**Hand-over after visit: arc welding robot for a job-shop group**

The customer runs its own welding cells, with its own fitters and repair budget. It wants a six-axis arc welding robot arm, floor-standing and supplied ready to weld, with wire supply and torch. We would build 1,000 a year. It should be a middle-priced machine.

What they need:
- Payload 6 kg at the tool face, the torch and its mounting included.
- Wrist centre at least 1.3 m out from the swivel axis, at any height from 0.7 to 1.0 m above the floor.
- At least 200°/s on the three main axes and 380°/s on the three wrist axes.
- Repeatability ±0.1 mm.
- The foot must fit a 400 mm square of floor between fixtures. Cables may leave at the rear.
- No more than 250 kg complete, for their shop crane. The cabinet and gas cylinder stand apart.
- 1.2 mm wire from standard spools (270 x 100 mm, bore 52 mm), fed at 20 m/min or more.
- Welding at 350 A, 35% duty. Nothing but the wire path and torch may be live.
- Their cabinet gives three-phase 200 V and 3.4 kW of servo power.
- Tool face to ISO 9409-1-40-4-M6.
- The arm must hold its pose when power fails. A knocked torch must stop the robot.
- Torch cables wear out monthly. One fitter should change one in 15 minutes without opening the arm.
- Safety to ISO 10218-1.

The air carries spatter and grinding dust.

Our works machines, welds, bends sheet, paints and assembles. Foundries, moulders, forges, gear cutters, stampers, and makers of drives and electronics are all within reach as suppliers.

# The design

**What the cell asks of the arm**

The hard cases are the arm stretched level with 6 kg on it, the stretched arm being swung, and an axis driven into its end stop. Link masses below are estimates until castings are weighed.

**Getting the wrist to the seam**

1. **Links.** The shoulder stands 160 mm ahead of the swivel axis. The lower arm is 580 mm, the forearm 675 mm, set 175 mm above the elbow. Reach is 160 + 580 + √(675² + 175²) = 1,437 mm.

2. **A pedestal.** Bolted to the floor, the shoulder would be 340 mm up, and at 1.0 m the wrist would reach 160 + √(1,277² − 660²) = 1,253 mm, which is too short. A 505 mm pedestal puts the shoulder at 845 mm, and reach stays above 1,420 mm over the whole band.

3. **Column size.** Ordinary moves rock the foot by an estimated ±1,000 N m. A 180 mm square tube with 10 mm wall (I = 3.2 × 10⁷ mm⁴) tilts by 0.07 mrad, or 0.10 mm at full reach. A 120 mm tube would give nearly 0.4 mm. The floor plate is 360 mm square.

**Keeping weight off the far end**

4. **Wrist motors sit in the forearm.** A 100 W motor with brake and encoder is 105 mm long. In line behind the flange it would push 6 kg out by that much and add 6 N m to a bend load of 14 N m, against a 16 N m drive. So both motors lie across the forearm's root and drive by toothed belts. The twist drive passes through the hollow bend reducer, then through spur and mitre gears down a one-sided, cranked wrist.

5. **Materials.** Base and turret are grey iron: they are low, and weight there costs little torque. The lower arm is ductile iron, because it holds the hub screws and stop pins. Elbow, forearm and wrist are A356 aluminium.

6. **The lower arm is a closed box.** An open channel would be easier to cast but twists far more. The box has 9 mm sides and an estimated torsional stiffness of 290 kN m/rad. 100 N sideways at the flange, 0.82 m away, then moves it 0.23 mm.

**Six drives against their loads**

| Axis | Load | Drive, rated | Reducer, rated |
|---|---|---|---|
| 1 swivel | no gravity load | 235 N m | 490 N m at its output |
| 2 shoulder | 470 N m | 495 | 600 |
| 3 elbow | 130 | 230 | 245 |
| 4 roll | 16 | 16.6 | 39 |
| 5 bend | 14 | 16 | 16 |
| 6 twist | 4 | 5.4 | 5.4 |

- Shoulder: (21 × 0.29 + 26 × 0.60 + 10 × 1.03 + 4 × 1.34 + 6 × 1.50 + 3 × 0.50) × 9.81 = 469 N m, the last 3 kg being looms.
- Elbow: (26 × 0.02 + 10 × 0.45 + 4 × 0.76 + 6 × 0.92) × 9.81 = 133 N m.
- Bend: (3.5 × 0.142 + 2.5 × 0.27 + 4 × 0.06) × 9.81 = 14 N m, the 2.5 kg being the torch.
- Roll: the wrist bent square gives the same 14 N m. At right angles to that act the torch's offset, 4 N m, and the one-sided forearm, 10 × 0.04 × 9.81 = 4 N m. Together √(14² + 8²) = 16 N m.
- Twist: 2.5 × 9.81 × 0.165 = 4 N m.
- Swivel: 700 N m peak brings about 60 kg m² to 200°/s in 0.3 s.

7. **Reducers.** Axes 1 to 3 use cycloidal units, which take shocks. Axes 4 to 6 use strain wave units, which are short and light. Each brings its own output bearings, so the castings need only seats.

8. **Hollow swivel.** Motor 1 stands beside the axis and drives a 26:98 gear pair, which leaves a way for cables, 40 mm wide at its lined mouths. The pair's play is 0.075 mm. Through the 31.5:1 reducer that is 0.075 / 73.5 / 31.5 × 1,437 = 0.05 mm at full reach. The gears are of pre-hardened 42CrMo4 and hobbed last, so no quench distorts them.

9. **End stops.** Axes 1 to 3 have renewable steel stops. The swivel's peak torque puts 700 / 0.156 = 4.5 kN on a 14 x 20 mm tongue, 32 mm above its root: 220 MPa, against 345 MPa yield for S355 of this thickness. In an overrun at speed the tongue is meant to bend before a casting breaks. It wouldn't stop the stretched arm at 225°/s: ½ × 60 × 3.93² = 463 J, against 345 × 20 × 14² / 4 / 32 = 10.6 kN, takes 44 mm and lays the tongue flat. A stronger stop must be worked out, together with its seat in the base and the turret's grey-iron lug that strikes it, so that the steel still gives first. The 20 mm stop pins of shoulder and elbow must be worked out at full speed too.

**Wire, current and the torch cable**

10. **Torch cable outside the arm.** Inside, it would be protected, but every change would mean opening joints. Outside, it hangs from a stay on the elbow to the torch. The torch stands 165 mm off axis 6, so that the cable passes the forearm cover.

11. **Feeder on the elbow, spool on the turret.** A feeder beside the spool would have to push wire along both links. A spool on the floor would need a conduit that follows ±170° of swivel. The feed motor turns at 350 rpm: 350 × 24/40 × π × 36 mm = 23.8 m/min.

12. **Live parts.** The feeder stands on 8 mm of phenolic laminate. Its motor and gas valve hang on a second plate, and its pinion has a laminate hub. At the spool an acetal bush insulates the wire's outlet. The welding cable is 70 mm²; 350 × √0.35 = 207 A rms gives 3 A/mm².

13. **Looms.** They lie in a loop in the base, then rise through the swivel. With 0.85 m free, 170° of turn twists them by 200° a metre.

**How the pieces are made at 1,000 a year**

- Links, elbow cover and forearm cover: sand castings, with draft, cored where hollow and milled only at seats. This volume doesn't carry die-casting tools of that size.
- Other covers, the connector housing and the brackets: laser-cut sheet and plate, folded where needed. No press tools.
- Pedestal: sawn tube and laser-cut plates, welded; the top is then faced and its dowel holes reamed.
- Wrist gears and feed rolls: 16MnCr5, hobbed and case-hardened.
- Shafts, flange and most torch parts: turned. Feeder blocks, arms and insulators: milled.
- Bought: motors, reducers, belts, pulleys, mitre gears, bearings, seals, connectors, feed motor, torch cable and breakaway mount.

**Assembly and service**

1. Weld, face, paint and anchor the pedestal.
2. Join reducer 1 to the turret, the turret to the base and the base to the pedestal; add motor 1, then reducer and motor 2.
3. Bolt on the lower arm, then the elbow with drives 3 and 4.
4. Add the forearm and lay the looms through the open arm. Fit reducer 5, wrist and flange, then the wrist motors and belts.
5. Fit the feeder, fill the grease, close the covers, plug in the last leads, zero the axes.
6. Add torch, stay, spool stand and conduit.

Each motor comes off from outside or behind one cover. The torch neck is keyed by a pin, so the tool point returns after a change.

**Check against the brief**

- Volume, 1,000 a year: met by the processes chosen.
- Payload 6 kg, torch included: within rated torque on the estimated masses, as long as the centre of the whole 6 kg lies no more than 0.20 m ahead of axis 5 and 0.08 m off axis 6. The shoulder has 5% in hand before the feeder's cover is added, and axis 4 has 4%, so this stays open until castings and cover are weighed.
- Reach 1.3 m from 0.7 to 1.0 m up: met, at least 1,420 mm.
- Speed: met, 225°/s on axes 1 to 3; 425, 425 and 629°/s on the wrist.
- Repeatability ±0.1 mm: to be tested.
- Foot: met, 360 mm square on the floor; half a metre up, the connector housing overhangs it at the rear.
- Mass 250 kg: met by estimate, 223 kg.
- Standard spool and 20 m/min: met, 23.8 m/min.
- 350 A at 35%: to be tested for heating. Insulation: to be tested.
- 200 V, 3.4 kW: met; 1,600 + 2 × 750 + 3 × 100 = 3,400 W.
- Tool face: met; four M6 threads and a 6 mm pin hole on a 40 mm circle, boss 50 mm, bore 25 mm.
- Holding without power: met; all six motors have brakes, and the tightest, on axes 4 and 5, hold 0.38 × 50/30 × 50 = 32 N m against 16. Axes 4 to 6 are held through their belts, so a broken belt lets its axis go; a life test must set when belts are changed, well short of that.
- Knocked torch: the mount tips 8° and opens a switch; to be tested.
- Cable change in 15 minutes: to be tested.
- Spatter and dust: not met until the feeder and spool are covered; the other covers and seals to be tested.
- ISO 10218-1: not met until the swivel stop halts the arm at full speed and the live parts of feeder and spool are covered; the rest to be assessed with the cabinet.
- Middle price: not costed; castings, bought parts and our own hours must be priced before release.

Of these weak spots I accept the first and the last; the others stay open:
- A further 6 kg besides the torch asks 17 to 19 N m of axes 4 and 5, above their rated torque.
- With the wrist bent up 90° and twisted about 50°, the torch handle's boot reaches the forearm cover. Separate limits for the two axes leave that corner open, so the limits that we supply for the controller must narrow the twist while the wrist is bent up. They aren't drawn up yet.
- The swivel looms flex tighter than is usual, on an estimated 25 to 30 mm radius, and are wear parts. A flex test must set when they are changed, before worn insulation can make a casting live.
- A few extreme poses need a longer wire conduit. Its length must be settled over the whole range of the axes before release.
- The feeder's plate, rolls, guides and straightener are live while welding and have no cover, nor have the spool, its wire and the steel horn above it. All need insulating covers that open for service, the feeder's shallow enough to pass the lower arm when the elbow folds; each kilogram at the elbow takes 6 N m of the shoulder's 26 in hand.
- Bent stops must be replaced after an overrun.

The model that follows still has the weak swivel stop and an open feeder and spool, and can't be released until all three are put right and the stop pins, conduit length and price are settled. The twist limits and the belt and loom intervals must be known before the first robot is delivered.

design.py (build123d, millimetres) builds the pieces and their assembly, and ends with product, the parts list, where each made piece names the folder of its shop programs. Its other words: bodies: what moves as one, the first standing still; joins: how the copies of a body hold; joints: a tree, each at 0 in the pose drawn; holds_by: the pair that keeps a setting, or hand, or load; couples: gears, screws, belts and cables; springs: their two ends; cables: drawn only; order: each copy with the way it comes from, and how far; show: about six seconds of the product at work; stands: false if it is held, hung or bolted down; mounted: what a wall, door or bench holds; yearly: how many are made in a year; spec: the ratings, loads, sizes and flows of such a product; drives: what moves each axis; tools: tool points with their payload; harnesses: wires and cables with their ends, holds and runs, cut to length; tolerances: datums, sizes and fits that matter, by piece. Part 1 of 6:

FILE: design.py
"""Six-axis arc welding robot, 6 kg payload, on a pedestal, with wire spool, feeder and torch."""
import functools
import itertools
import math
from collections import namedtuple

from build123d import *


# Each link has its own frame: x forward, y to the robot's left, z up. The lower arm lies along its z.
X, Y, Z = Vector(1, 0, 0), Vector(0, 1, 0), Vector(0, 0, 1)
CUT = Mode.SUBTRACT


def at(point, way=Z, spin=0):
    """The place at a point whose z lies along way, turned about it by spin."""
    return Plane(origin=point, x_dir=Y if abs(way.X) > 0.99 else Y.cross(way) if abs(way.Y) < 0.99 and abs(way.Z) < 0.999 else X, z_dir=way).location * Rot(0, 0, spin)


def spot(place, point=(0, 0, 0)):
    return (place * Pos(Vector(point))).position


def heading(place, way=Z):
    return spot(place, way) - spot(place)


def polar(radius, angle, centre=(0, 0)):
    return centre[0] + radius * math.cos(math.radians(angle)), centre[1] + radius * math.sin(math.radians(angle))


def circle_of(place, across, count, start=0):
    return [spot(place, polar(across / 2, start + 360 * k / count)) for k in range(count)]


def side_points(y, points):
    return [Vector(x, y, z) for x, z in points]


# ---- Standard sizes
ALONG_X = at((0, 0, 0), X)
PITCH = {3: 0.5, 4: 0.7, 5: 0.8, 6: 1, 8: 1.25, 10: 1.5, 12: 1.75, 16: 2}
CLEARANCE = {3: 3.4, 4: 4.5, 5: 5.5, 6: 6.6, 8: 9, 10: 11, 12: 14, 16: 18}
COUNTERBORE = {3: 6.2, 4: 8, 5: 10, 6: 11, 8: 15, 10: 18, 16: 34}
CAP_HEAD = {3: (5.5, 2.5), 4: (7, 3), 5: (8.5, 4), 6: (10, 5), 8: (13, 6), 10: (16, 8)}  # ISO 4762: head, key
BUTTON_HEAD = {3: (5.7, 2), 4: (7.6, 2.5), 5: (9.5, 3)}  # ISO 7380: head, key
HEXAGON = {8: (13, 5.3), 12: (18, 7.5), 16: (24, 10)}  # ISO 4017: across flats, head height
CLINCH_HOLE = 5.4  # self-clinching nut M4
EDGE = 0.5  # lead-in on turned edges and seats, and the break on cut edges that a hand meets
SLIP = 0.04  # comes off a spigot or journal that slides in
PRESS = 0.02  # comes off the reamed hole for a dowel m6
BACKLASH, SWIVEL_BACKLASH = 0.08, 0.025  # modules, off each gear of a pair
DRAFT = 1.5

# ---- Axes
SHOULDER_X, SHOULDER_Z = 160, 340
ARM_LENGTH = 580
ROLL_Z = 175  # axis 4 above axis 3
FOREARM_LENGTH = 675
POSE = {"swivel": -3, "shoulder": -13, "elbow": 33, "roll": 0, "bend": -122, "twist": -18}
RANGE = {"swivel": (-170, 170), "shoulder": (-90, 155), "elbow": (-85, 180), "roll": (-190, 190), "bend": (-130, 110), "twist": (-400, 400)}

# ---- Bought drives
Motor = namedtuple("Motor", "frame pilot pilot_h circle screw flange stator brake cap shaft shaft_l rotor key box hand")
MOTOR_1600 = Motor(130, 110, 6, 145, 8, 12, 118, 42, 38, 22, 55, 62, 8, (64, 24, 22, 108), 1)
MOTOR_750 = Motor(80, 70, 3, 90, 5, 8, 88, 34, 28, 19, 35, 42, 6, (44, 24, 24, 78), -1)
MOTOR_100 = Motor(40, 30, 2.5, 46, 4, 6, 58, 28, 19, 8, 28, 19, 3, (16, 5, 20, 54), 0)
Cycloid = namedtuple("Cycloid", "length output body flange flange_from flange_to case_circle case_count case_screw out_circle out_count out_screw bore")
CYCLOID_1 = Cycloid(70, 160, 182, 222, 30, 52, 204, 8, 10, 130, 9, 10, 92)
CYCLOID_2 = Cycloid(70, 126, 150, 183, 24, 46, 168, 16, 8, 100, 12, 10, 40)
CYCLOID_3 = Cycloid(62, 94, 113, 133, 20, 38, 123, 16, 5, 72, 9, 8, 34)
Wave = namedtuple("Wave", "flange flange_t case_circle case_count screw body depth height tail bore shaft output out_circle out_count hub hub_circle")
WAVE_4 = Wave(115, 9, 102, 12, 4, 90, 27.5, 21, 33.5, 29, 35, 76, 57, 12, 42, 35.5)
WAVE_5 = Wave(84, 7, 74, 12, 3, 64, 28.5, 20, 35.5, 19, 24, 54, 40, 12, 32, 25.5)
WAVE_6 = Wave(74, 7, 64, 8, 3, 54, 21, 17, 33.5, 0, 18, 45, 34, 8, 8, 0)  # its input is a keyed shaft
RATIO_1, RATIO_2, RATIO_3, WAVE_RATIO = 31.5, 121, 121, 50
Bearing = namedtuple("Bearing", "bore outside width ring")
B688, B696, B608, B6907 = Bearing(8, 16, 5, 10.6), Bearing(6, 15, 5, 8.9), Bearing(8, 22, 7, 12.5), Bearing(35, 55, 10, 42)
BEARING_SEAT, IDLER_SEAT = (bearing.outside - 0.015 for bearing in (B688, B696))  # N7
SHAFT_KEY, SHAFT_KEY_L, SHAFT_KEY_FLOOR, HUB_KEYWAY = 3, 10, 2.2, 5.4  # DIN 6885 on the 8 mm shafts, from the axis
CORD, GROOVE_W, GROOVE_DEPTH, HUB_RING = 2, 2.8, 1.55, 52  # O-rings, squeezed by 22%
MOTOR_CORD, MOTOR_RECESS, MOTOR_RECESS_DEPTH = 1.5, 2.2, 1.15
# The stops of axes 1 to 3 are of tough steel: in an overrun they bend before a casting breaks, and are renewed
BUFFER_D, STOP_PIN, STOP_PIN_L, STOP_DEPTH, STOP_BOSS_D = 30, 20, 55, 35, 40
DOWEL_D, DOWEL_L, DOWEL_PROUD = 5, 14, 6
ZERO_PIN, ZERO_DEPTH, ZERO_POINT = 3, 2.8, 0.9  # a gauge with two pins enters both links of a joint at its zero

# ---- Pedestal
FLOOR_PLATE, FLOOR_T, ANCHOR_PITCH = 360, 15, 310
COLUMN, COLUMN_WALL, COLUMN_R, COLUMN_H = 180, 10, 15, 475  # hollow section EN 10210
TOP_PLATE, TOP_T = 312, 15
VENT_D, KEY_HOLE_D = 20, 16  # for welding, and to reach the base clamp
FOOT_DOWELS, FOOT_DOWEL_D, FOOT_DOWEL_L = [(95, 130), (-95, -130)], 10, 24
FOOT_SLOT_L, FOOT_DOWEL_DEPTH = 18, FOOT_DOWEL_L - TOP_T + 1  # the second dowel stands in a slot that points at the first

# ---- Base
FOOT, FOOT_T, FOOT_PITCH = 304, 18, 260
DRUM_D, DRUM_TOP_D, DRUM_H = 293, 286, 140
WELL_D, WELL_Z = 252, 70  # the reducer's room
CELLAR_D, CELLAR_H = 240, 48  # the looms lie in a loop here, which takes up the swivel's turn
DECK_Z, DECK_HOLE = 66, 44  # reducer 1 stands here
NOSE_X, NOSE_W, NOSE_H = -166, 190, 118
TUNNEL_W, TUNNEL_H, TUNNEL_X = 132, 80, -142
STOP_T, STOP_FLOOR, STOP_FOOT, STOP_FOOT_H, STOP_TONGUE, STOP_TOP, STOP_PAD = 20, 100, 90, 14, 14, 151, (18, 4, 14)
WELD_LOOM_D = 15  # 70 mm2 in its sleeve
BASE_CLAMP, BASE_SADDLES = at((-106, 0, 38), -Z), [(-8, 22), (14, WELD_LOOM_D)]
POST_D, TONGUE_D, TONGUE_L = 12, 7, 22  # cast bars for cable ties
TUBE_D, TUBE_BORE, TUBE_FLANGE, TUBE_FLANGE_T, TUBE_COLLAR, TUBE_COLLAR_H = 50, 44, 62, 4, 54, 10
TUBE_GROOVE = (TUBE_COLLAR - 2 * GROOVE_DEPTH, (TUBE_COLLAR_H - GROOVE_W) / 2, (TUBE_COLLAR_H + GROOVE_W) / 2)

# ---- Connector housing
SHEET, SHEET_R = 2.5, 2.5
BOX_REAR, BOX_CORNER, BOX_FLOOR, BOX_TOP, BOX_SLOPE = -304, -242, -12, 105, 54
BOX_KNEE = BOX_TOP - (BOX_CORNER - BOX_REAR) * math.tan(math.radians(BOX_SLOPE))
SLOPE = Pos((BOX_REAR + BOX_CORNER) / 2, 0, (BOX_TOP + BOX_KNEE) / 2) * Rot(0, -BOX_SLOPE, 0)
SOCKET_Y, GAS_Y, WELD_Y = (6, 68), -33, -66
TERMINAL_BUSH, TERMINAL_STUD = 18, 16  # inside the housing; the stud is M8, and the lug seats on its brass collar
TERMINAL_SEAT = SLOPE * at((0, WELD_Y, -TERMINAL_BUSH), -Z)
SOCKET_CUTOUT, SOCKET_PITCH, SOCKET_H, HOOD = (62, 34), (83, 32), 29, (73, 43, 57)  # heavy-duty connector, size 10 B
HOOD_GLAND, BOOT_TAIL = at((-HOOD[0] / 2, 0, HOOD[2] - 20), -X), at((-44, 0, 30), -X)
HATCH_X, HATCH, HATCH_HOLE = -203, (62, 150), (46, 122)
BOARD, BOARD_T, BOARD_PITCH, BOARD_Y, STANDOFF_H = (40, 64), 1.6, (31, 55), 26, 8
STANDOFF_D = 4.2
BATTERY, BATTERY_Y, STRAP, STRAP_POST_H, FOAM_T = (30, 50, 15), -34, (44, 20), 20, 3.5

# ---- Turret
TURRET_D, TURRET_Z, TURRET_TOP = 288, 142, 205
SKIRT_D, CEILING_Z, TROUGH_Z = 244, 153, 164
SKIRT_Z = DECK_Z + CYCLOID_1.flange_to
SIDE_BOX = (-80, 112, -150, 155)  # from x, to x, face y, underside z
STAND_PAD, SIDE_LEDGE = (-31, 65, 182, 176), (-104, -70, -134, 158, 170)
TROUGH = [(-64, -136, 14), (150, -136, 4), (150, -86, 4), (42, -86, 20), (42, 36, 14), (-24, 36, 10), (-24, 116, 12), (-92, 88, 40), (-134, 0, 90), (-98, -76, 30), (-64, -96, 12)]
TURRET_COVER = [(-78, -150, 3), (70, -150, 3), (70, -76, 4), (50, -70, 6), (50, 44, 4), (-11, 44, 4), (-11, 136, 4), (-44, 136, 30), (-106, 100, 80), (-153, 0, 125), (-112, -92, 40), (-78, -118, 12)]
GROMMET_AT, GROMMET_D, LEAD_GLAND_AT, LEAD_GLAND, LEADS_D = (-72, 52), 26, (0, 12), 20, 13
NECK = [(58, 170, 4), (140, 158, 10), (232, 275, 10), (160, 322, 4), (58, 322, 10)]
NECK_POCKET = [(74, 214, 7), (158, 208, 7), (168, 228, 7), (112, 240, 30), (74, 282, 7)]
GATE_FLAT = 99.2  # where the casting's gate is milled off
NECK_Y, SHOULDER_D, SHOULDER_FACE, MOTOR_2_Y = -50, 202, -76, 18
LUG_D, SWIVEL_LUG_W, SWIVEL_LUG_X = 30, 26, 166
SWIVEL_LUG = [(SWIVEL_LUG_W / 2, TURRET_Z, 1), (SWIVEL_LUG_W / 2, STOP_TOP + 6, 6), (64, STOP_TOP + 8, 1), (64, 196, 1)]  # one half, from the front: the striker under its buttress
SWIVEL_BUTTRESS = [(SWIVEL_LUG_X, 22, 12), (124, 63, 1), (116, 63, 1)]  # one half, from above
SWIVEL_LUG_ROOT = [(150, SWIVEL_LUG_W / 2, 0.5), (143.4, SWIVEL_LUG_W / 2, 4), (141, 26, 0.5)]  # its fillet to the drum, likewise
LIFTING_BOSS = (SHOULDER_X - 22, SHOULDER_X + 22, SHOULDER_Z + 80, SHOULDER_Z + 114, 7)
SHOULDER_BUFFER_R, SHOULDER_BUFFER_ANGLE, SHOULDER_LUG_R, SHOULDER_LUG_ANGLES = 119, 115, 112, (222, -57)
SWIVEL_MODULE, SWIVEL_PINION, SWIVEL_GEAR, MOTOR_1_ANGLE = 1.5, 26, 98, 70
MOTOR_1_AT = polar(SWIVEL_MODULE * (SWIVEL_PINION + SWIVEL_GEAR) / 2, MOTOR_1_ANGLE)
SWIVEL_GEAR_Z, SWIVEL_GEAR_W, SWIVEL_GEAR_BORE, PINION_WELL = 139, 12, 60, 48
PINION_BEARING_Z = 157  # it takes the tooth load off the motor's shaft
SEAL, KEYWAY_TO, INPUT_NOSE = (50, 72, 8), 12.3, 30
STAND_X, STAND_W, STAND_Y, STAND_TOP, STAND_FOOT_Y, PLATE, PLATE_R = 17, 92, 228, 512, 138, 6, 8
SPOOL_D, SPOOL_W, SPOOL_Z, WINDING_D = 270, 100, 304, 190
SPOOL_BORE, DRIVE_PIN_R = 52, 44.5  # ISO 544
HUB_FACE, HUB_END, HUB_THREAD = 10, 126, 48
OUTLET = (STAND_X + 54, 286, 636)  # where the wire enters the conduit
# The wire is live back to the spool. Its horn swivels in an insulating bush, so that the conduit leaves toward the feeder in any pose
HORN_R, HORN_KNEE, HORN_STEM = 80, 100, 12
HORN_FOOT = Vector(OUTLET) + (X - Z) * HORN_KNEE
BUSH_L, BUSH_FLANGE_T, BUSH_THREAD, HORN_CLIP = 32, 10, 20, (9, 18.5, 1.1)  # the clip is DIN 6799: groove, outside, thickness
HORN_CLIP_Z = -BUSH_L - 0.3 - HORN_CLIP[2]
HORN_MOUTH = HORN_FOOT + Z * (HORN_CLIP_Z - 4)
PAY_OFF = side_points(OUTLET[1], [polar((WINDING_D + 1.2) / 2, -16, (STAND_X, SPOOL_Z))])[0]

# ---- Lower arm
ARM_IN, ARM_PARTING, ARM_OUT = -78, -102, -146
ARM_FOOT_R, ARM_HEAD_R, ARM_BACK_R, ARM_FRONT_R = 95, 71, 1750, 620
ARM_RIM, ARM_HUB_FLOOR, ARM_DRAFT = 11, -104, 5
ARM_WALL, ARM_WEB, ARM_ROOF = 9, 9, 7  # sides, inner and outer wall of the closed box between the hubs
ARM_BOX = [(ARM_IN, 76, 1), (ARM_IN, 526, 1), (-128, 518, 10), (ARM_OUT, 486, 30), (ARM_OUT, 178, 30), (-126, 88, 10)]  # y, z, radius
ARM_GROOVE, ARM_GROOVE_W, ARM_GROOVE_Y = [(-29, 140, 20), (-46, 300, 400), (-13, 540, 12)], 46, -125  # for the loom, under the cover
ARM_FLANK = [(-120, -120, 0), (-120, 5, 150), (ARM_OUT, 115, 60), (ARM_OUT, 515, 25), (-124, 550, 30), (-124, 670, 0)]  # y, z, radius
ARM_WINDOWS, ARM_WINDOW_D = [(-36, 170), (-44, 300), (-34, 430)], 55  # the core's prints stand in these and in the two openings at the foot
ARM_OPENINGS = [(x - 13, x + 13, 95, 128, 5) for x in (-50, 20)]
ARM_BOSS_D, ARM_LUGS, ARM_LUG_D = 30, [(-98, 128), (41, 128), (-83, 480), (32, 480)], 22
ARM_GATE_Z, ARM_PRINT = -93.5, 20  # where the gate is milled off, and the length of the core's prints
OUTPUT_Y = ARM_IN - 4  # output faces of reducers 2 and 3
ELBOW_BUFFER_R, ELBOW_BUFFER_ANGLE, ELBOW_LUG_R, ELBOW_LUG_ANGLES = 92, -100, 88, (6.5, 58.5)
STOPS_PROUD, LUG_FACES = (26, 20), (-72, -70)  # at the shoulder and the elbow
ARM_COVER_ENDS = [((-36, 180), -80), ((-17, 478), 78)]  # root of each clamp tab, and its direction
TAB_W, TAB_L, CLAMP_AT, CLAMP_PITCH, TAB_ANGLE = 72, 52, 36, 46, 24
LOOM_D, TWIN_PITCH = 27, 62
SHOULDER_LOOM_D = 18
TWIN_SADDLES = [(9, SHOULDER_LOOM_D), (-14, WELD_LOOM_D)]
CAP_INSET = 16
CLIP_T, LEADS_CLIP_D = 1.8, 14

# ---- Elbow
ELBOW_SIDE, ELBOW_RIM, ELBOW_WALL, ELBOW_LIP = -56, 76, 7, 15
ELBOW_OUTLINE = [(-134, 80, 18), (-134, 2, 20), (-66, -60, 24), (58, -60, 24), (100, -6, 60), (177, 78, 30), (177, 214, 18), (52, 214, 40), (12, 178, 30), (12, 80, 30)]
ELBOW_GATE_X = -133.6  # where the gate is milled off
ELBOW_HUB_D, MOTOR_3_Y = 148, -4
BARREL = [(0, 22), (64, 26), (104, 46), (134, 84), (136, 104), (148, 108), (148, 164), (137, 166), (136, 176), (126, 177.2), (120, 177.2)]  # across, x
ROLL_SEAT, ROLL_NOSE_D = 195, 120
LOOM_INLET, GLAND_THREAD = (128, 94), 32
INLET_BLOCK, FRONT_PANEL, FRONT_SLOPE = (-25, 25, -45, 25, 8), (-78, -14, -51, -42, 3), 47.5  # about the loom inlet, along the sloping front
ELBOW_BOSSES, BLIND_BOSS, REAR_PAD = [(68, 138, 22), (82, 88, 18)], (66, 203, 18), (-122, -104, 36, 60, 3)
CLIP_LUG, CLIP_LUG_Y = [(14, 213, 9), (38, 184, 16)], -34  # the welding cable's clip stays inside the lower arm's sweep
FRONT_COVER, FRONT_WINDOW, FRONT_FACE = (-29, 29, -43, 43, 4), (-17, 17, -30, 30, 7.5), (-46, -49)  # the face lies along and across the slope from the loom inlet
GASKET_T, GASKET_GAP = 1.5, 1.2  # under the elbow cover
FEEDER_OUTLET_X, FEEDER_OUTLET, FEEDER_OUTLET_D = -132.5, (20, 34), 16
STAY_PAD = (92, 152, 16, 253)  # from x, to x, half width, top z
ELBOW_BAR = (76, 186)  # tie bar
BULGE, BULGE_H, COVER_WALL = [(32, 108, 16), (160, 108, 16), (160, 198, 16), (58, 198, 24), (32, 172, 24)], 26, 5
SEAT_T, SEAT_LEDGE, SEAT_TAIL, SEAT_GUIDE, SEAT_SLIDE = 10, 50, 82, 4, 1.5
COLLAR_D, COLLAR_FROM, COLLAR_TO, COLLAR_BORE, COLLAR_SPIGOT = 136, 179, 228, 124, 96
LINER_D, LINER_BORE, LINER_FROM, LINER_BARB = 27, 23, 142, 0.4
LINER_SEAT = (LINER_D + 0.1, ROLL_SEAT + WAVE_4.height - 0.1, COLLAR_TO + 4)

# ---- Forearm
FORE_TUBE_D, FORE_BORE, FORE_FLANGE_T = 108, 92, 10
HEAD = [(306, -50, 50, -50, 50, 48), (322, -56, 55, -56, 56, 50), (334, -72, 57, -63, 69, 42), (348, -94, 59, -65, 75, 26),
        (372, -100, 60, -61, 76, 18), (410, -100, 60, -55, 76, 16), (452, -100, 59, -50, 74, 16), (468, -99, 52, -47, 70, 16)]  # x, y from, y to, z from, z to, corner
HEAD_ROOM = [(320, -44, 44, -44, 44, 42), (338, -62, 49, -55, 61, 36), (350, -86, 51, -57, 67, 16), (374, -89, 52, -53, 68, 10), (412, -89, 52, -47, 68, 10), (458, -89, 48, -42, 65, 10)]
BEAM = [(440, -98, -22, -51, 72, 14), (500, -98, -34, -40, 67, 14), (564, -98, -62, -28, 60, 12), (610, -98, -74, -35, 55, 8), (FOREARM_LENGTH, -98, -76, -44, 47, 7)]
BEAM_ROOM = [(450, -87, -34, -40, 62, 9), (500, -87, -42, -32, 59, 9), (548, -87, -64, -22, 53, 7)]
COVER_OUTLINE = [(352, 58, 14), (437, 0, 100), (352, -32, 14), (396, -32, 14), (434, -22, -20), (FOREARM_LENGTH, 0, 46), (440, 32, 40)]  # circles: x, z, radius
COVER_SPINE, COVER_RIDGE = [(480, 29, 5), (FOREARM_LENGTH, 0, 14)], [(360, -24, 5), (360, 50, 5)]
HEAD_PAD, HEAD_PAD_Z = (404, 460, -30, 40, 8), 80
HUB_RIBS = [(-80, -62, 4), (-91, -82, 9)]  # on the nose of the bend hub: from y, to y, half height
DECK_Y, DECK_BACK, BELT_FLOOR, RIM_W, COVER_Y, SCALLOP_D = -106, -86, -97, 10, -137, 14
BEND_HUB_D, BEND_HUB_Y, BEND_SEAT = 96, -58.5, -74
MOTOR_WINDOW, HAND_WINDOW = (350, 451, 10, 60), (354, 396, -32, -8)  # x from, x to, z from, z to
THROAT_D = 40  # the way for a torch cable inside the arm, plugged in this version
FOREARM_BAR = (386, -20)  # tie bar
BELT_PITCH, BELT_W, PULLEY, LARGE_PULLEY, ROLL_BELT, BEND_BELT, TWIST_BELT = 3, 9, 30, 50, 79, 208, 233  # HTD 3M, teeth
ROLL_DRIVE, BEND_DRIVE, TWIST_DRIVE = (ROLL_BELT, PULLEY, LARGE_PULLEY), (BEND_BELT, PULLEY, LARGE_PULLEY), (TWIST_BELT, PULLEY, PULLEY)
PULLEY_W, PULLEY_FLANGE, PULLEY_HUB, BEND_BELT_Y, TWIST_BELT_Y = 12.6, 1.2, 7.5, -110.5, -124.5
BEND_MOTOR_Z, TWIST_MOTOR_Z = 32, 36  # the bend motor's shaft ends between the runs of the twist belt
MOTOR_SEAT_T = 4


def belt_span(teeth, small, large):
    free, step = BELT_PITCH * (teeth - (small + large) / 2), BELT_PITCH * (large - small) / math.pi
    return (free + math.sqrt(free ** 2 - 2 * step ** 2)) / 4


MOTOR_4_AT, ROLL_BELT_X = (133, 46, ROLL_Z - math.sqrt(belt_span(*ROLL_DRIVE) ** 2 - 46 ** 2)), ROLL_SEAT - WAVE_4.tail - PULLEY_W / 2
MOTOR_5_X, MOTOR_6_X = (FOREARM_LENGTH - math.sqrt(belt_span(*stage) ** 2 - z ** 2) for stage, z in ((BEND_DRIVE, BEND_MOTOR_Z), (TWIST_DRIVE, TWIST_MOTOR_Z)))

# ---- Wrist
LEG_OUT, LEG_FLOOR, LEG_IN, LEG_R = -57, -46, -24, 46
BEND_OUTPUT = BEND_SEAT + WAVE_5.height
WRIST_GEAR, IDLER, CROSS_GEAR, MITRE, BEVEL_FACE, TRAIN_Y, GEAR_W = 24, 46, 24, 24, 5, -43, 8  # module 1; 6.6 m/s at the top speed
MITRE_BACK, SHIM_T, BEND_FLOAT = 21, 0.5, 1  # shims set the mitre gears from their apex; the bend shaft floats in its outer bearing
IDLER_X = (WRIST_GEAR + IDLER) / 2
CROSS_X = IDLER_X + (IDLER + CROSS_GEAR) / 2
RING_FROM, RING_STEP, RING_TO, RING_D, RING_NOSE_D = 51, 98, 126, 94, 86
TWIST_SEAT = 113
MARK_PAD, RING_LUG = (103, 123, -12, 12, 2), (62, 86, 40, 54, 3)
SMALL_LUG, SMALL_LUG_Z, LEG_GUSSET, LEG_GUSSET_Z = (86, 104, 25, 34, 3), 43, [(16, -56, 3), (92, -25, 3), (16, -25, 3)], 38
WRIST_PLUG_AT, WRIST_PLUG_D = (34, 10), 10  # to grease the gears
CARTRIDGE, CARTRIDGE_SPIGOT, CARTRIDGE_BOSS, CARTRIDGE_IN, CARTRIDGE_OUT, CARTRIDGE_T = 36, 28, 26, -47, -74, 6
CARTRIDGE_BORE_L = 50  # the bore runs on past the mitre pinion's teeth, which keeps them off the cast wall
FLANGE_FACE, FLANGE_D, FLANGE_SKIRT, FLANGE_BORE, FLANGE_CIRCLE, FLANGE_PIN, FLANGE_PIN_DEPTH = 142, 50, 74, 25, 40, 6, 8  # ISO 9409-1-40-4-M6

# ---- Torch: x from the tool flange
TORCH_Z = 165  # handle and cable pass outside the forearm cover as axis 6 turns
TORCH_PLATE_T, BRACKET_W, BRACKET_Z, BRACKET_END = 8, 50, 87, 100
HOLDER = (44, 100, 52, TORCH_Z - 26, TORCH_Z + 36)  # from x, to x, width, from z, to z
SENSOR_FLANGE, SENSOR_FLANGE_T, SENSOR_SLOT_PLAY = 48, 8, 0.6  # it butts on the holder, and a dowel in a radial slot sets its turn
SENSOR_D, SENSOR_TO, BODY_D, BODY_FROM, BODY_TO, HANDLE_THREAD, SLIT = 40, 140, 20, -9, 152, 18, 2
KEY_W, KEY_FROM, KEY_TO, KEY_FLOOR = 6, 116, 136, 6.5  # DIN 6885
NECK_D, NECK_BORE, NECK_FROM, NECK_KNEE, NECK_R, NECK_ANGLE, NECK_END = 14, 8, 157, 214, 50, 40, 42
NECK_SPIGOT, NECK_SPIGOT_FROM, NECK_SOCKET_TO, NECK_NUT, NECK_PIN, NECK_PIN_R, NECK_GROOVE = 12, 138, 169, 26, 3, 8.9, (10.4, 142, 143.5)  # the neck plugs in, keyed by a pin
SENSOR_PIVOT, SENSOR_TILT = 75, 8
NECK_TIP = Pos(NECK_KNEE, 0, TORCH_Z) * Rot(0, 90 + NECK_ANGLE, 0) * Pos(0, 0, NECK_END)
NECK_SETBACK = NECK_R * math.tan(math.radians(NECK_ANGLE / 2))
TIP_L, TIP_SEAT, STICK_OUT, NOZZLE_D, NOZZLE_FROM, NOZZLE_TO, NECK_THREAD = 45, 36, 14, 20, 5, 71, 15
TIP_FLATS, DIFFUSER_FLATS = (7, 0, 8), (10, 28, TIP_SEAT)  # across, from z, to z

# ---- Feeder: x along the wire, from the middle between the rolls
FEEDER_AT, FEEDER_TILT, WIRE_Y, WIRE_D = (-144, 0, 216), 27, -44.5, 1.2
FEED_PLATE = (74, -76, 38, -32, 14)  # half length, from z, to z, face y, thickness
ROLL_X, ROLL_D, ROLL_TEETH, FEED_PINION = 25, 36, 40, 24
FEED_SHAFT_Z = -ROLL_D / 2 - math.sqrt(((ROLL_TEETH + FEED_PINION) / 2) ** 2 - ROLL_X ** 2)
GUIDE, POWER_BLOCK_Z = (47, 74, -22, 24, 25), -50  # from x, to x, from z, to z, thickness
MIDDLE_GUIDE, MIDDLE_GUIDE_T, GUIDE_MOUTH = [(8.5, -4, 0.5), (8.5, 4, 0.5), (4, 4, 3.2), (4, 38, 0.5)], 18, 6  # one half; the open arms rest on its post
POWER_PIN, POWER_PIN_L, POWER_PIN_FLAT = 12, 18, 5.3
PRESSURE_ARM = [(11, 5, 3), (33, 5, 5), (42, 27, 5.5), (60, 27, 2), (60, 36, 1), (5, 36, 6.9), (5, 18, 10)]
PIVOT, PIVOT_D, ARM_W, KNOB_X = (12, 29), 8, 23.6, 54
SWING_Z, SWING_PIN, SWING_SLOT, SWING_FLOOR, SWING_THREAD, CUP_SEAT, CUP_T, CUP_TRAVEL = 18, 3, 7.3, 12, 35, 18, 2, [-1.4, 4]  # the knob swings out of the arm's fork, and keeps its setting
SPRING_D, SPRING_WIRE, SPRING_L, SPRING_FREE = 10, 1.6, 20, 25
ROLLER_Z, GUIDE_BORE, FEED_PILOT = (B608.outside + WIRE_D) / 2, 2.5, 24
VEE_ANGLE, VEE_ROOT = 40, 0.6  # the wire wedges in to its middle: 300 N on each roller feeds it with 170 N
VEE_DEPTH = WIRE_D / 2 / math.sin(math.radians(VEE_ANGLE / 2)) - VEE_ROOT / 2 / math.tan(math.radians(VEE_ANGLE / 2))
ROLLER_SPACER, ROLLER_POCKET_W = 1, 9.1  # a spacer on each side of the inner ring keeps the outer ring free
ROLLER_POCKET, ROLLER_POCKET_Z = (ROLL_X - 14, ROLL_X + 21, WIRE_Y - ROLLER_POCKET_W / 2, WIRE_Y + ROLLER_POCKET_W / 2, 3.2), ROLLER_Z + 12.5
INSULATOR, INSULATOR_T, BRACKET_R, BRACKET_FOOT = (-99, 99, -68, -12), 8, 6, (-120, -30, 62)
LIVE_HOLE_D = 20  # 4 mm of air round the live screws under the feed plate
INSULATOR_WASHER = 1.6  # ISO 7089
# The motor and the valve hang on a second insulator, and the steel pinion sits on a hub of laminate: no metal joins them to the welding circuit
MOTOR_INSULATOR, MOTOR_INSULATOR_T, INSULATOR_SPIGOT, INSULATOR_BORE, SUNK_GRIP = (-74, 74, -74, 18, 6), 12, 3, 14, 4
FEED_BACK = FEED_PLATE[3] + FEED_PLATE[4]
FEED_MOTOR_Y = FEED_BACK + MOTOR_INSULATOR_T
LUG_T, LUG_WASHER = 1, 2
VALVE_AT, VALVE_H, WELD_BOLT_AT = (50, -60), 52, (60, -38)
STUD_L, COUPLING_STUD, STRAIGHTENER_L = 12, 15, 86  # studs M10
VALVE = at((VALVE_AT[0], FEED_MOTOR_Y, VALVE_AT[1]), Y)
FEED_CAN, FEED_SOCKET = Rot(0, 0, -118) * at((0, -30, 36), X), (44, 0, 88)
CONNECTOR_FROM, SLEEVE_FROM, SLEEVE_STEP, SLEEVE_SLIT, SLEEVE_TO, SLEEVE_D = 104, 230, 378, 466, 524, 30
STAY_D, STAY_R, STAY_Y, BAND_X = 12, 24, -18, 446

BASE = Pos(0, 0, FLOOR_T + COLUMN_H + TOP_T)
TURRET = BASE * Rot(0, 0, POSE["swivel"])
ARM = TURRET * Pos(SHOULDER_X, 0, SHOULDER_Z) * Rot(0, POSE["shoulder"], 0)
ELBOW = ARM * Pos(0, 0, ARM_LENGTH) * Rot(0, -POSE["elbow"], 0)
FOREARM = ELBOW * Pos(0, 0, ROLL_Z) * Rot(POSE["roll"], 0, 0)
WRIST = FOREARM * Pos(FOREARM_LENGTH, 0, 0) * Rot(0, -POSE["bend"], 0)
HAND = WRIST * Rot(POSE["twist"], 0, 0)
TOOL = HAND * Pos(FLANGE_FACE, 0, 0)
ON_ELBOW = Pos(FEEDER_AT) * Rot(0, -FEEDER_TILT, 0)
FEEDER = ELBOW * ON_ELBOW

# ---- Places of the drives in their links
REDUCER_1, MOTOR_1 = at((0, 0, DECK_Z)), at((*MOTOR_1_AT, TURRET_TOP), Z, 90)
REDUCER_2, MOTOR_2 = at((SHOULDER_X, OUTPUT_Y, SHOULDER_Z), Y), at((SHOULDER_X, MOTOR_2_Y, SHOULDER_Z), Y, 180)
REDUCER_3, MOTOR_3 = at((0, OUTPUT_Y, 0), Y), at((0, MOTOR_3_Y, 0), Y, 180)
ARM_FOOT, ARM_HEAD = at((0, OUTPUT_Y, 0), Y), at((0, OUTPUT_Y, ARM_LENGTH), Y)
REDUCER_4, MOTOR_4, ROLL_OUTPUT = at((ROLL_SEAT, 0, ROLL_Z), X), at(MOTOR_4_AT, -X), at((ROLL_SEAT, 0, 0), X)
REDUCER_5, BEND_OUTPUT_AT = at((FOREARM_LENGTH, BEND_SEAT, 0), Y), at((0, BEND_SEAT, 0), Y)
MOTOR_5, MOTOR_6 = at((MOTOR_5_X, BELT_FLOOR, BEND_MOTOR_Z), Y), at((MOTOR_6_X, BELT_FLOOR, TWIST_MOTOR_Z), Y)
REDUCER_6, CROSS_AXIS = at((TWIST_SEAT, 0, 0), X, 22.5), at((CROSS_X, 0, 0), -Y)
FRONT_AT = at(side_points(22, [tuple(spot(Pos(LOOM_INLET) * Rot(0, 0, FRONT_SLOPE), FRONT_FACE))[:2]])[0], heading(Rot(0, -FRONT_SLOPE, 0), -Z))

# ---- Bends of the sheet pieces: the flange lies to the left of start-end in the flat
Bend = namedtuple("Bend", "start end angle radius thickness")


def k_factor(radius, thickness):
    return 0.38 if radius <= thickness else 0.43


def allowance(angle, radius=SHEET_R, thickness=SHEET):
    return math.radians(abs(angle)) * (radius + k_factor(radius, thickness) * thickness)


def setback(angle, radius=SHEET_R, thickness=SHEET):
    """From a bend's outer corner back to its line in the flat."""
    return (radius + thickness) * math.tan(math.radians(abs(angle) / 2)) - allowance(angle, radius, thickness) / 2


def bend_frame(bend):
    return Plane(origin=bend.start, x_dir=Vector(bend.end) - Vector(bend.start), z_dir=Z).location


def swing(bend):
    """How a bend moves what lies on its flange."""
    width = allowance(*bend[2:])
    centre = Pos(0, -width / 2, bend.thickness + bend.radius if bend.angle > 0 else -bend.radius)
    return bend_frame(bend) * centre * Rot(bend.angle, 0, 0) * centre.inverse() * Pos(0, -width, 0) * bend_frame(bend).inverse()


ARM_COVER_AT, SIDE_PANEL_AT = at((0, ARM_OUT, 0), -Y), at((0, SIDE_BOX[2], 0), -Y)
ARM_TABS = [Pos(*root) * Rot(0, 0, way) for root, way in ARM_COVER_ENDS]
ARM_COVER_BENDS = [Bend(spot(tab, (6, TAB_W / 2)), spot(tab, (6, -TAB_W / 2)), TAB_ANGLE, SHEET_R, SHEET) for tab in ARM_TABS]
PANEL_TAB, PANEL_TAB_W = Pos(112, 202) * Rot(0, 0, 70), TWIN_PITCH + 18
PANEL_BEND = Bend(spot(PANEL_TAB, (6, PANEL_TAB_W / 2)), spot(PANEL_TAB, (6, -PANEL_TAB_W / 2)), 55, SHEET_R, SHEET)
# Loom clamps: x along the looms, z out of the sheet's inner face
TURRET_CLAMP = SIDE_PANEL_AT * swing(PANEL_BEND) * PANEL_TAB * Pos(CLAMP_AT, 0)
ARM_CLAMPS = [ARM_COVER_AT * swing(bend) * tab * Pos(CLAMP_AT, 0) for bend, tab in zip(ARM_COVER_BENDS, ARM_TABS)]
CLAMPS = [ARM * clamp for clamp in ARM_CLAMPS]

# ---- Screwed joints: points on the tapped face, the way out to the heads, and the grip under the heads
Screws = namedtuple("Screws", "name points out size length grip kind fine", defaults=["ISO4762", 0])


def square_of(place, pitch_x, pitch_y):
    return [spot(place, (i * pitch_x / 2, j * pitch_y / 2)) for i in (-1, 1) for j in (-1, 1)]


def case_screws(name, place, unit, length):
    return Screws(name, circle_of(place * Pos(0, 0, unit.flange_to), unit.case_circle, unit.case_count), heading(place, -Z), unit.case_screw, length, unit.flange_to - unit.flange_from)


def hub_screws(name, place, unit, length, grip):
    return Screws(name, circle_of(place, unit.out_circle, unit.out_count), heading(place, -Z), unit.out_screw, length, grip)


def motor_screws(name, place, motor, length):
    return Screws(name, circle_of(place, motor.circle, 4, 45), heading(place), motor.screw, length, motor.flange)


def wave_screws(name, place, unit, length):
    return Screws(name, circle_of(place, unit.case_circle, unit.case_count), heading(place), unit.screw, length, unit.flange_t)


def output_screws(name, place, unit, length, grip):
    return Screws(name, circle_of(place * Pos(0, 0, unit.height), unit.out_circle, unit.out_count), heading(place), unit.screw, length, grip)


def input_screws(name, unit, length, grip):
    """In the reducer's own frame, as is the wheel that they hold."""
    return Screws(name, circle_of(Pos(0, 0, -unit.tail), unit.hub_circle, 6), -Z, 3, length, grip)


FOOT_BOLTS = Screws("Foot bolt", square_of(Pos(), FOOT_PITCH, FOOT_PITCH), Z, 16, 55, FOOT_T - 1, "ISO4017")
SWIVEL_HUB = hub_screws("Swivel hub screw", REDUCER_1, CYCLOID_1, 30, DECK_Z - CELLAR_H - 2)
SWIVEL_CASE = case_screws("Swivel case screw", REDUCER_1, CYCLOID_1, 40)
SWIVEL_GEAR_SCREWS = Screws("Swivel gear screw", circle_of(Pos(), 80, 6), Z, 5, 12, 6)
SWIVEL_MOTOR = motor_screws("Swivel motor screw", MOTOR_1, MOTOR_750, 20)
SHOULDER_CASE = case_screws("Shoulder case screw", REDUCER_2, CYCLOID_2, 35)
SHOULDER_MOTOR = motor_screws("Shoulder motor screw", MOTOR_2, MOTOR_1600, 25)
SHOULDER_HUB = hub_screws("Shoulder hub screw", ARM_FOOT, CYCLOID_2, 25, 11)
ELBOW_HUB = hub_screws("Elbow hub screw", ARM_HEAD, CYCLOID_3, 25, 13)
ELBOW_CASE = case_screws("Elbow case screw", REDUCER_3, CYCLOID_3, 30)
ELBOW_MOTOR = motor_screws("Elbow motor screw", MOTOR_3, MOTOR_750, 16)
ROLL_CASE = wave_screws("Roll case screw", REDUCER_4, WAVE_4, 16)
ROLL_HUB = output_screws("Roll hub screw", Pos(0, 0, ROLL_SEAT), WAVE_4, 16, 10)
ROLL_PULLEY_SCREWS = input_screws("Roll pulley screw", WAVE_4, 16, PULLEY_W - PULLEY_FLANGE)
ROLL_MOTOR = motor_screws("Roll motor screw", MOTOR_4, MOTOR_100, 16)
ROLL_SEAT_SCREWS = Screws("Roll seat screw", side_points(SEAT_LEDGE, [(MOTOR_4_AT[0] + SEAT_T / 2, SEAT_TAIL + z) for z in (7, 24)]), Y, 4, 20, 11)
FOREARM_SCREWS = Screws("Forearm screw", circle_of(at((COLLAR_TO, 0, 0), X), 122, 10, 18), X, 5, 20, FORE_FLANGE_T)
BEND_CASE = wave_screws("Bend case screw", REDUCER_5, WAVE_5, 12)
BEND_HUB = output_screws("Bend hub screw", BEND_OUTPUT_AT, WAVE_5, 10, 5)
BEND_PULLEY_SCREWS = input_screws("Bend pulley screw", WAVE_5, 8, 4)
BEND_MOTOR, TWIST_MOTOR = motor_screws("Bend motor screw", MOTOR_5, MOTOR_100, 10), motor_screws("Twist motor screw", MOTOR_6, MOTOR_100, 10)
BEND_SEAT_SCREWS = Screws("Bend seat screw", side_points(BELT_FLOOR, [(MOTOR_5_X + x, BEND_MOTOR_Z - 6) for x in (36, 60)]), -Y, 4, 10, MOTOR_SEAT_T, "ISO7380")
TWIST_SEAT_SCREWS = Screws("Twist seat screw", side_points(BELT_FLOOR, [(MOTOR_6_X + x, TWIST_MOTOR_Z - 36) for x in (-11, 11)]), -Y, 4, 12, MOTOR_SEAT_T, "ISO7380")
TWIST_CASE = wave_screws("Twist case screw", REDUCER_6, WAVE_6, 12)
FLANGE_SCREWS = output_screws("Flange screw", Pos(0, 0, TWIST_SEAT) * Rot(0, 0, 22.5), WAVE_6, 12, 7)
CARTRIDGE_SCREWS = Screws("Cartridge screw", square_of(at((CROSS_X, LEG_OUT, 0), -Y), 27, 27), -Y, 3, 12, CARTRIDGE_T)
WRIST_COVER_SCREWS = Screws("Wrist cover screw", side_points(LEG_IN, [polar(39, a) for a in (65, 145, 215, 295)]), Y, 3, 8, SHEET, "ISO7380")
FOREARM_COVER_SCREWS = Screws("Forearm cover screw", side_points(DECK_Y, [(346, 64), (346, -38), (444, 66.5), (422, 0.5), (588, 50), (588, -24.5), (FOREARM_LENGTH + 41, 0)]), -Y, 4, 25, 18)
ELBOW_COVER_SCREWS = Screws("Elbow cover screw", side_points(ELBOW_RIM, [(-121, 67), (-124, 10), (-56, -51), (48, -51), (164, 80), (157, 205), (66, 205), (21, 116)]), Y, 4, 12, GASKET_GAP + COVER_WALL - 1)
ELBOW_COVER_HOLES = ELBOW_COVER_SCREWS._replace(grip=ELBOW_COVER_SCREWS.grip - GASKET_GAP)
FRONT_COVER_SCREWS = Screws("Front cover screw", square_of(FRONT_AT, 47, 75), heading(FRONT_AT), 3, 8, SHEET, "ISO7380")
STOP_SCREWS = Screws("Swivel stop screw", [Vector(NOSE_X + STOP_T / 2, y, STOP_FLOOR) for y in (-33, 33)], Z, 10, 30, STOP_FOOT_H)
HOUSING_SCREWS = Screws("Housing screw", square_of(at((NOSE_X, 0, 36), -X), 158, 40), -X, 6, 12, SHEET)
PANEL_SCREWS = Screws("Panel screw", square_of(Pos(HATCH_X, 0, BOX_TOP - SHEET), 44, 162), Z, 4, 8, SHEET, "ISO7380")
PANEL_REAR_SCREWS = Screws("Panel rear screw", [Vector(BOX_REAR + SHEET, y, 4) for y in (-70, 70)], -X, 4, 8, SHEET, "ISO7380")
HATCH_SCREWS = Screws("Hatch screw", [Vector(HATCH_X, y, BOX_TOP) for y in (-68, 68)], Z, 4, 8, SHEET, "ISO7380")
SOCKET_SCREWS = Screws("Socket screw", [p for y in SOCKET_Y for p in square_of(SLOPE * Pos(0, y), *SOCKET_PITCH)], heading(SLOPE), 4, 10, 4, "ISO7380")
BOARD_AT = at((HATCH_X, BOARD_Y, BOX_TOP + SHEET - STANDOFF_H), -Z)
BOARD_SCREWS = Screws("Board screw", square_of(BOARD_AT, *BOARD_PITCH), -Z, 3, 8, BOARD_T, "ISO7380")
STRAP_AT = at((HATCH_X, BATTERY_Y, BOX_TOP + SHEET - STRAP_POST_H), -Z)
STRAP_SCREWS = Screws("Strap screw", circle_of(STRAP_AT, 35, 2), -Z, 3, 8, SHEET, "ISO7380")
BASE_EARTH = Screws("Base earth screw", [Vector(NOSE_X, 79, 82)], -X, 6, 12, SHEET)  # its seat is masked from the paint
ARM_EARTH = Screws("Arm earth screw", [Vector(-48, ARM_GROOVE_Y, 236)], -Y, 5, 10, 0)  # likewise; both are drawn right home, though their lugs lift them
TURRET_COVER_SCREWS = Screws("Turret cover screw", [Vector(x, y, TURRET_TOP) for x, y in ((-72, -140), (-119, -58), (-122, 52), (-22, 127), (62, -143))], Z, 5, 10, SHEET, "ISO7380")
SIDE_PANEL_SCREWS = Screws("Side panel screw", side_points(SIDE_BOX[2], [(x, z) for x in (-71, 84) for z in (164, 184)]), -Y, 5, 10, SHEET, "ISO7380")
ARM_COVER_SCREWS = Screws("Arm cover screw", side_points(ARM_OUT, [(-96, 190), (-93, 320), (-80, 455), (16, 205), (6, 320), (18, 442)]), -Y, 5, 12, SHEET, "ISO7380")
CLAMP_SCREWS = Screws("Clamp screw", [Vector(0, y, 0) for y in (-CLAMP_PITCH / 2, CLAMP_PITCH / 2)], Z, 5, 10, SHEET + 1.5)
TWIN_SCREWS = Screws("Twin clamp screw", [Vector(0, y, 0) for y in (-TWIN_PITCH / 2, TWIN_PITCH / 2)], Z, 5, 8, SHEET, "ISO7380")
BASE_CLAMP_SCREWS = Screws("Base clamp screw", [spot(BASE_CLAMP, p) for p in TWIN_SCREWS.points], -Z, 5, 10, 1.5)
WELD_CLIP_SCREW = Screws("Welding clip screw", side_points(CLIP_LUG_Y, [CLIP_LUG[0][:2]]), -Y, 5, 12, CLIP_T)
TROUGH_CLIP_SCREW = Screws("Trough clip screw", [Vector(-16, -107, TROUGH_Z)], Z, 5, 10, CLIP_T)
LEADS_CLIP_SCREW = Screws("Leads clip screw", [Vector(SHOULDER_X - 80, MOTOR_2_Y, SHOULDER_Z)], Y, 5, 10, CLIP_T)
SHOULDER_CAP_SCREWS = Screws("Shoulder cap screw", circle_of(at((0, ARM_HUB_FLOOR, 0), -Y), 140, 3, 20), -Y, 4, 10, SHEET, "ISO7380")
ELBOW_CAP_SCREWS = Screws("Elbow cap screw", circle_of(at((0, ARM_HUB_FLOOR, ARM_LENGTH), -Y), 96, 3, 20), -Y, 4, 10, SHEET, "ISO7380")
STAND_SCREWS = Screws("Stand screw", square_of(Pos(STAND_X, 160, TURRET_TOP), 64, 22), Z, 8, 20, PLATE)
OUTLET_SCREWS = Screws("Outlet bracket screw", side_points(STAND_Y, [(STAND_X + x, STAND_TOP - 14) for x in (-28, 28)]), -Y, 8, 20, PLATE, "ISO4017")
BRACKET_SCREWS = Screws("Feeder bracket screw", square_of(Pos(sum(BRACKET_FOOT[:2]) / 2, 36, 78), 56, 22), Z, 6, 16, PLATE)
INSULATOR_SCREWS = Screws("Insulator screw", square_of(Pos(0, -45, FEED_PLATE[1] - INSULATOR_T), 180, 28), Z, 6, 16, INSULATOR_T + INSULATOR_WASHER)
FEED_PLATE_SCREWS = Screws("Feed plate screw", [Vector(x, FEED_PLATE[3] + FEED_PLATE[4] / 2, FEED_PLATE[1]) for x in (-56, -20, 26)], -Z, 6, 20, INSULATOR_T + INSULATOR_WASHER)
GUIDE_SCREWS = Screws("Guide screw", side_points(FEED_PLATE[3], [(s * x, -15) for s in (1, -1) for x in (54, 67)]), -Y, 5, 35, GUIDE[4])
FEED_MOTOR = at((0, FEED_MOTOR_Y, FEED_SHAFT_Z), Y)
FEED_MOTOR_SCREWS = Screws("Feed motor screw", circle_of(FEED_MOTOR, 52, 3, 30), -Y, 5, 10, SUNK_GRIP)
VALVE_SCREWS = Screws("Valve screw", side_points(FEED_MOTOR_Y, [(VALVE_AT[0] + x, VALVE_AT[1]) for x in (-8, 8)]), -Y, 4, 10, SUNK_GRIP)
MOTOR_INSULATOR_SCREWS = Screws("Motor insulator screw", side_points(FEED_BACK, [(-65, -58), (14, 9), (64, -34)]), Y, 5, 12, SUNK_GRIP)
MIDDLE_GUIDE_SCREWS = Screws("Middle guide screw", side_points(FEED_PLATE[3], [(0, 9), (0, 33)]), -Y, 3, 25, MIDDLE_GUIDE_T)
POWER_PIN_SCREW = Screws("Power pin screw", [Vector(GUIDE[1] - POWER_PIN_L / 2, FEED_PLATE[3] - GUIDE[4], 0)], -Y, 6, 10, 10 + POWER_PIN_FLAT - GUIDE[4] / 2)
WELD_BOLT = Screws("Welding cable bolt", side_points(FEED_PLATE[3] - GUIDE[4], [WELD_BOLT_AT]), -Y, 8, 20, LUG_T + LUG_WASHER, "ISO4017")
STAY_SCREWS = Screws("Stay screw", [Vector(x, 7, STAY_PAD[3]) for x in (104, 140)], Z, 6, 16, PLATE)
TORCH_PLATE_SCREWS = Screws("Torch plate screw", circle_of(at((0, 0, 0), X), FLANGE_CIRCLE, 4, 45), X, 6, 14, TORCH_PLATE_T)
TORCH_BRACKET_SCREWS = Screws("Torch bracket screw", [Vector(TORCH_PLATE_T, 0, BRACKET_Z + z) for z in (-12, 12)], X, 8, 14, PLATE)
HOLDER_SCREWS = Screws("Holder screw", square_of(Pos(sum(HOLDER[:2]) / 2, 0, HOLDER[3]), 36, 38), -Z, 5, 14, PLATE)
PINCH_SCREWS = Screws("Pinch screw", [Vector(sum(HOLDER[:2]) / 2 + x, -1, HOLDER[4] - 8) for x in (-15, 15)], Y, 5, 30, 19)

# ---- Threads that take a stud, plug or shoulder screw
EYE_THREAD, EYE_FACE = Screws("Lifting eye", [Vector(SHOULDER_X, -8, LIFTING_BOSS[3] - 1.5)], Z, 12, 20.5, 0), 32  # DIN 580, for transport
BOSS_THREADS = Screws("Accessory", side_points(ELBOW_SIDE - 10, [boss[:2] for boss in ELBOW_BOSSES]), -Y, 6, 8, 0)
IDLER_SCREW = Screws("Idler screw", [Vector(IDLER_X, LEG_FLOOR - 1, 0)], Y, 5, 9.5, 0)
ROLL_AXLES = Screws("Roll axle", side_points(FEED_PLATE[3], [(x, -ROLL_D / 2) for x in (ROLL_X, -ROLL_X)]), -Y, 8, 13, 0)
ARM_PIVOTS = Screws("Arm pivot", side_points(FEED_PLATE[3], [(s * PIVOT[0], PIVOT[1]) for s in (1, -1)]), -Y, 6, 11, 0)
GUIDE_THREAD = Screws("Guide stud", [Vector(GUIDE[1], WIRE_Y, 0)], X, 10, STUD_L, 0)

# ---- Stop pins, dowels, zero holes, and an inlet and an outlet for the grease of each cycloidal reducer
ARM_STOPS = side_points(ARM_IN, [polar(SHOULDER_BUFFER_R, SHOULDER_BUFFER_ANGLE), polar(ELBOW_BUFFER_R, ELBOW_BUFFER_ANGLE, (0, ARM_LENGTH))])
FOREARM_DOWEL, BRACKET_DOWELS = Vector(COLLAR_TO, 61, 0), [(y, BRACKET_Z) for y in (-16, 16)]
HOLDER_DOWELS, SENSOR_DOWEL = [Vector(sum(HOLDER[:2]) / 2, y, HOLDER[3]) for y in (-19, 19)], Vector(HOLDER[1], -18, TORCH_Z + 18)
ZERO_HOLES = {  # mouth and way out
    "Base": [((0, 143.4, 128), Y)], "Turret": [((0, TURRET_D / 2, 150), Y), ((SHOULDER_X + GATE_FLAT, -66, SHOULDER_Z), X)],
    "Lower arm": [((ARM_FOOT_R - 1, -94, 0), X), ((-ARM_HEAD_R - 0.5, -94, ARM_LENGTH), -X)], "Elbow housing": [((-74.2, -68, 0), -X), ((171, 0, ROLL_Z + 68.2), Z)],
    "Collar": [((0, COLLAR_D / 2, 187), Y)], "Forearm": [((FOREARM_LENGTH, -78, BEND_HUB_D / 2), Z)],
    "Wrist body": [((0, -50, 47.8), Z), ((118, 0, RING_NOSE_D / 2 + 3), Z)], "Tool flange": [((0, FLANGE_SKIRT / 2, 130.5), Y)]}
Port = namedtuple("Port", "points out depth")
SWIVEL_INLET, SWIVEL_VENT = Port([Vector(-66, 48, TROUGH_Z)], Z, 14), Port([Vector(20, 143.2, 156)], Y, 40)
# Spent grease leaves reducer 1 at its bottom, through the carrier and the base's deck, between two hub screws
DRAIN_ANGLE, DRAIN_D, DRAIN_Z, DRAIN_RING = 100, 6, 57, 9
DRAIN_AT = Vector(*polar(CYCLOID_1.out_circle / 2, DRAIN_ANGLE), DECK_Z)
SWIVEL_OUTLET = Port([Vector(*polar(145.5, DRAIN_ANGLE), DRAIN_Z)], Vector(polar(1, DRAIN_ANGLE)), 86)
SHOULDER_OUTLET, ELBOW_OUTLET = Port([Vector(SHOULDER_X, MOTOR_2_Y, SHOULDER_Z - 74)], Y, 30), Port([Vector(0, -17, -76)], -Z, 44)
ARM_INLETS = Port(side_points(ARM_HUB_FLOOR, [(0, 0), (0, ARM_LENGTH)]), -Y, OUTPUT_Y - ARM_HUB_FLOOR + 1)
PLUG_D, PLUG_PITCH, PLUG_L = 10, 1, 8  # DIN 906

# ---- Turned pieces: outside and inside as (across, from z, to z)
Turned = namedtuple("Turned", "outside inside edge", defaults=[(), EDGE])
CABLE_TUBE = Turned([(TUBE_FLANGE - 0.2, -TUBE_FLANGE_T, -0.1), (TUBE_COLLAR - SLIP, -0.1, TUBE_COLLAR_H), (TUBE_D, TUBE_COLLAR_H, TROUGH_Z + 1 - DECK_Z)],
                    [(TUBE_BORE, -TUBE_FLANGE_T, TROUGH_Z + 1 - DECK_Z)], 1)
SWIVEL_GEAR_BLANK = Turned([(SWIVEL_MODULE * (SWIVEL_GEAR + 2), 0, SWIVEL_GEAR_W)], [(SWIVEL_GEAR_BORE, 0, SWIVEL_GEAR_W)])
PINION_W = PINION_BEARING_Z - SWIVEL_GEAR_Z + 1
SWIVEL_PINION_BLANK = Turned([(SWIVEL_MODULE * (SWIVEL_PINION + 2), 0, PINION_W), (B6907.bore + 0.01, PINION_W, PINION_W + 12), (B6907.bore - 0.5, PINION_W + 12, 62)], [(MOTOR_750.shaft, 0, 62)])
COLLAR = Turned([(COLLAR_D, COLLAR_FROM, COLLAR_TO), (COLLAR_SPIGOT - SLIP, COLLAR_TO, COLLAR_TO + 4)],
                [(COLLAR_BORE, COLLAR_FROM, 210), (94, 210, 213), (WAVE_4.output, 213, ROLL_SEAT + WAVE_4.height), (LINER_D, ROLL_SEAT + WAVE_4.height, COLLAR_TO + 4)])
LINER = Turned([(LINER_D - 0.2, LINER_FROM, 213), (LINER_D + 2 * LINER_BARB, 213, COLLAR_TO + 4), (34, COLLAR_TO + 4, COLLAR_TO + 7)], [(LINER_BORE, LINER_FROM, COLLAR_TO + 7)])
BEND_SHAFT = Turned([(8, 27, -BEND_OUTPUT), (10, -BEND_OUTPUT, WAVE_5.tail - BEND_SEAT - BEND_FLOAT), (8, WAVE_5.tail - BEND_SEAT - BEND_FLOAT, 131)], (), 0.3)
BEND_SHAFT_KEYS, CROSS_SHAFT_KEY = (35, -TWIST_BELT_Y), 15.5  # middles
WRIST_GEAR_BLANK = Turned([(WRIST_GEAR + 2, 0, GEAR_W), (18, GEAR_W, 16)], [(8, 0, 16)], 0.3)
IDLER_BLANK = Turned([(IDLER + 2, -1, GEAR_W), (20, GEAR_W, 12)], [(IDLER_SEAT, -1, 4), (13, 4, 7), (IDLER_SEAT, 7, 12)], 0.3)
